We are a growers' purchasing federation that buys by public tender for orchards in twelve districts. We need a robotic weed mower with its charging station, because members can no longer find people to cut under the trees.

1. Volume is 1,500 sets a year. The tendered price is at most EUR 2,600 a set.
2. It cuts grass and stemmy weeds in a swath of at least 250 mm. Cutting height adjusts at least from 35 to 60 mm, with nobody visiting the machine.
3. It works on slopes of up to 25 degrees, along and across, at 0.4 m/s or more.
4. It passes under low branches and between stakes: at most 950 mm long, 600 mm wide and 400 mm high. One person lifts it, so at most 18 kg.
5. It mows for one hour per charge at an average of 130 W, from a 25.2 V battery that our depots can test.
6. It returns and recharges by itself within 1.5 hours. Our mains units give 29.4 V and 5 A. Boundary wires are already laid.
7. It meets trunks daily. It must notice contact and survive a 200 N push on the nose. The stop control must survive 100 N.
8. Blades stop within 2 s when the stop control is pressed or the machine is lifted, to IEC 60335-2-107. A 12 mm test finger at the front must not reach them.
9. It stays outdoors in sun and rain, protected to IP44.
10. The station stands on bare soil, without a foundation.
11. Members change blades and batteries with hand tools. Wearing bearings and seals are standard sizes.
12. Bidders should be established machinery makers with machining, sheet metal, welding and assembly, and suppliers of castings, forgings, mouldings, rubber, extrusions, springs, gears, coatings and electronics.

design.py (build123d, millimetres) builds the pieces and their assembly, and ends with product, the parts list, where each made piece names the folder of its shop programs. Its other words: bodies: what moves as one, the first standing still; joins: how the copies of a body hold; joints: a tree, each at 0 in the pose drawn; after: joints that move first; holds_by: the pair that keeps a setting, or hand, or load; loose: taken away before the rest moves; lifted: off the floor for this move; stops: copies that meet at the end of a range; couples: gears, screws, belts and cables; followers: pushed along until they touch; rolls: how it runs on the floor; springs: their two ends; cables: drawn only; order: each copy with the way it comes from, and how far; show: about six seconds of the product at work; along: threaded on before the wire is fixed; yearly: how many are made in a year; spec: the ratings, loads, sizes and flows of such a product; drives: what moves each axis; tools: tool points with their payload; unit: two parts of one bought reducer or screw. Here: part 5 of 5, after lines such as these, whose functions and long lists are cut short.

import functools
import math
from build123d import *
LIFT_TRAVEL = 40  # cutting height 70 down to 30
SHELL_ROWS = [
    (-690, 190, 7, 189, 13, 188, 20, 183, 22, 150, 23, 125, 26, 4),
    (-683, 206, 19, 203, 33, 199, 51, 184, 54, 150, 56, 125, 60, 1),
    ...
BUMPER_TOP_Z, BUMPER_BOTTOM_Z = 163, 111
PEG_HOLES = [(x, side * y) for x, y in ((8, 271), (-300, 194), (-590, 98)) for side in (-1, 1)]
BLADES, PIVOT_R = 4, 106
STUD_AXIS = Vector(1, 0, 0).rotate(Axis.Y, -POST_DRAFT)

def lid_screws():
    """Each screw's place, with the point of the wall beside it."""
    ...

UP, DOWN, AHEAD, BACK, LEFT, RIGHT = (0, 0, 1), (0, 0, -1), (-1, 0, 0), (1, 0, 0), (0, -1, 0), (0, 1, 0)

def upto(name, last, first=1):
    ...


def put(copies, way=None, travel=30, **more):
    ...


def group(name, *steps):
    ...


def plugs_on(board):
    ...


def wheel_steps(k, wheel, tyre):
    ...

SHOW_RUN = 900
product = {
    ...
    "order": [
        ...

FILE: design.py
        group(
            "lift drive", put(["Lift motor-1", "Lift motor shaft-1"]), put("Bridge-1", DOWN), put(upto("Worm motor screw", 8, 5), DOWN), put("Hall sensor-2", DOWN), put(upto("Height sensor screw", 2), DOWN),
            put("Coupling-1", DOWN), put("Coupling set screw-2", BACK, 12),
        ),
        put("@lift drive", UP, 50), put(upto("Rod screw", 4, 3), UP), put("Coupling set screw-1", path=[[110, 0, 0], [0, 0, 80]]),
        group(
            "cutter", put("Cutter disc-1"), put("Cutter hub-1", UP), put(upto("Disc screw", 4), DOWN, 20),
            *(step for k in range(1, BLADES + 1) for step in (group(f"blade {k}", put(f"Pivot screw-{k}"), put(f"Pivot sleeve-{k}", UP, 20), put(f"Blade-{k}", UP, 20)), put(f"@blade {k}", DOWN, 20), put(f"Pivot nut-{k}", UP, 20))),
        ),
        put("@cutter", DOWN, 90), put("Hub washer-1", DOWN, 20), put("Hub screw-1", DOWN, 20),
        group("main board", put("Main board-1"), put(plugs_on(0), UP)), put("@main board", path=[[0, 0, 45], [50, 0, 0], [0, 0, 110]]),
        group("nose board", put("Nose board-1"), put(plugs_on(1), UP)), put("@nose board", UP, 160), put(upto("Board screw", 12), UP, 160), put("Cable clip-1", UP, 160), put("Clip screw-1", UP, 160),
        put("Battery-1", UP, 170), group("battery clamp", put("Battery clamp-1"), put("Battery pad-1", DOWN, 50)), put("@battery clamp", UP, 150), put(upto("Clamp screw", 2), UP, 160),
        put("Lid seal-1", UP, 60),
        group(
            "lid", put("Lid-1"), put("Keypad-1", UP, 20), put(["Main switch-1", "Switch rocker-1"], UP), put([*upto("Lid socket", 3), "Vent-1", *upto("Bump sensor", 2)], UP, 45), put(upto("Panel nut", 6), DOWN, 80),
            put("Hall sensor-3", DOWN, 65), put(upto("Sensor screw", 4, 3), DOWN, 70),
        ),
        put("@lid", UP, 80), put(upto("Lid screw", len(lid_screws())), UP, 90),
        put(upto("Shell plug", 3), UP),  # they hang on the shell's leads, and are plugged in while it is held above the lid
        *wheel_steps(1, "Rear wheel-1", "Rear tyre-1"), *wheel_steps(2, "Rear wheel-2", "Rear tyre-2"),
        group(
            "shell", put("Shell-1"), put(upto("Shell insert", 4), DOWN, 200), put(upto("Magnet", 4, 3), DOWN, 230), put("Magnet-5", UP, 50), put("Stay eyelet-1", UP, 50), put("Stay screw-1", UP, 60), put(upto("Sonar", 2), AHEAD, 80),
            group("socket", put("Socket-1"), put(upto("Contact leaf", 2), AHEAD, 80), put(upto("Leaf screw", 2), AHEAD, 90), *(put(upto(name, 2), BACK, 15) for name in ("Leaf nut", "Leaf terminal", "Leaf lock nut"))),
            put("@socket", path=[[70, 0, 0], [0, 0, -190]]), put(upto("Socket screw", 2), DOWN, 180), put("Bumper-1", DOWN, 110), put(upto("Bumper screw", 6), DOWN, 120),
            *(put([f"Stop switch-{k}", f"Stop plunger-{k}"], UP, 65) for k in (1, 2)), put(upto("Switch nut", 2), DOWN, 230),
            put(upto("Stop spring", 2), UP, 45), put("Stop bar-1", UP, 55), put(upto("Stem washer", 2), DOWN, 230), put(upto("Stem screw", 2), DOWN, 240),
            group("hatch", put("Hatch-1"), *(put(copy, DOWN) for copy in ("Magnet-6", "Stay eyelet-2", "Stay screw-2")), put(upto("Hinge block", 2), DOWN), put("Hinge pin-1", LEFT, 35), put("Hinge pin-2", RIGHT, 35)),
            put("@hatch", UP, 45), put(upto("Hinge screw", 4), DOWN, 240), put(upto("Buffer", 4), DOWN, 190),
        ),
        put("@shell", UP, 240), put(upto("Buffer washer", 4), DOWN, 220), put(upto("Buffer nut", 4), DOWN, 220),
        group(
            "station", put("Dock plate-1"),
            *(group(f"stud {k}", put(f"Contact stud-{k}"), put(f"Stud terminal-{k}", list(-STUD_AXIS), 15)) for k in (1, 2)),
            group("post", put("Dock post-1"), *(put(f"@stud {k}", list(STUD_AXIS)) for k in (1, 2))),
            put("@post", UP), put(upto("Post screw", 2), AHEAD, 20), put(upto("Post screw", 4, 3), BACK, 20),
            group("dock board", put("Dock board-1"), put(plugs_on(2), UP)), put("@dock board", UP, 160), put(upto("Dock board screw", 4), UP, 170),
            put(["Grommet-1", "Notch grommet-1"], UP, 160), put("Cable clip-2", UP, 160), put("Clip screw-2", UP, 170), put("Terminal cover-1", UP, 160), put(upto("Cover screw", 2), UP, 180), put(upto("Ground peg", len(PEG_HOLES)), UP),
        ),
        put("@station", AHEAD, SHOW_RUN),
    ],
    "show": [
        {"move": {"roll": SHOW_RUN, "station": SHOW_RUN}, "seconds": 2},
        {"move": {"steering": 70, "lift": -LIFT_TRAVEL, "cutter": 720}, "seconds": 1.2},
        {"move": {"steering": -70, "cutter": 2160}, "seconds": 1, "steady": True},
        {"move": {"steering": 0, "lift": 0, "cutter": 720, "hatch": 70}, "seconds": 1},
        {"move": {"roll": 0, "station": 0, "hatch": 0}, "seconds": 1.8},
    ],
    "spec": {
        "grams": 18300,  # 16 kg of robot; the station's 2.3 kg is an estimate
        "volts": 25.2, "watts": 130, "run_hours": 1, "ip": 44,
        # the bumper's load is a hit at full speed, taken by the four buffers and, at the end of their travel, the socket's stop ribs
        "loads": [{"on": "Bumper-1", "newtons": 200, "way": BACK, "at": [SHELL_ROWS[0][0], 0, BUMPER_TOP_Z - 25]}, {"joint": "stop bar", "newtons": 100}],
    },
}
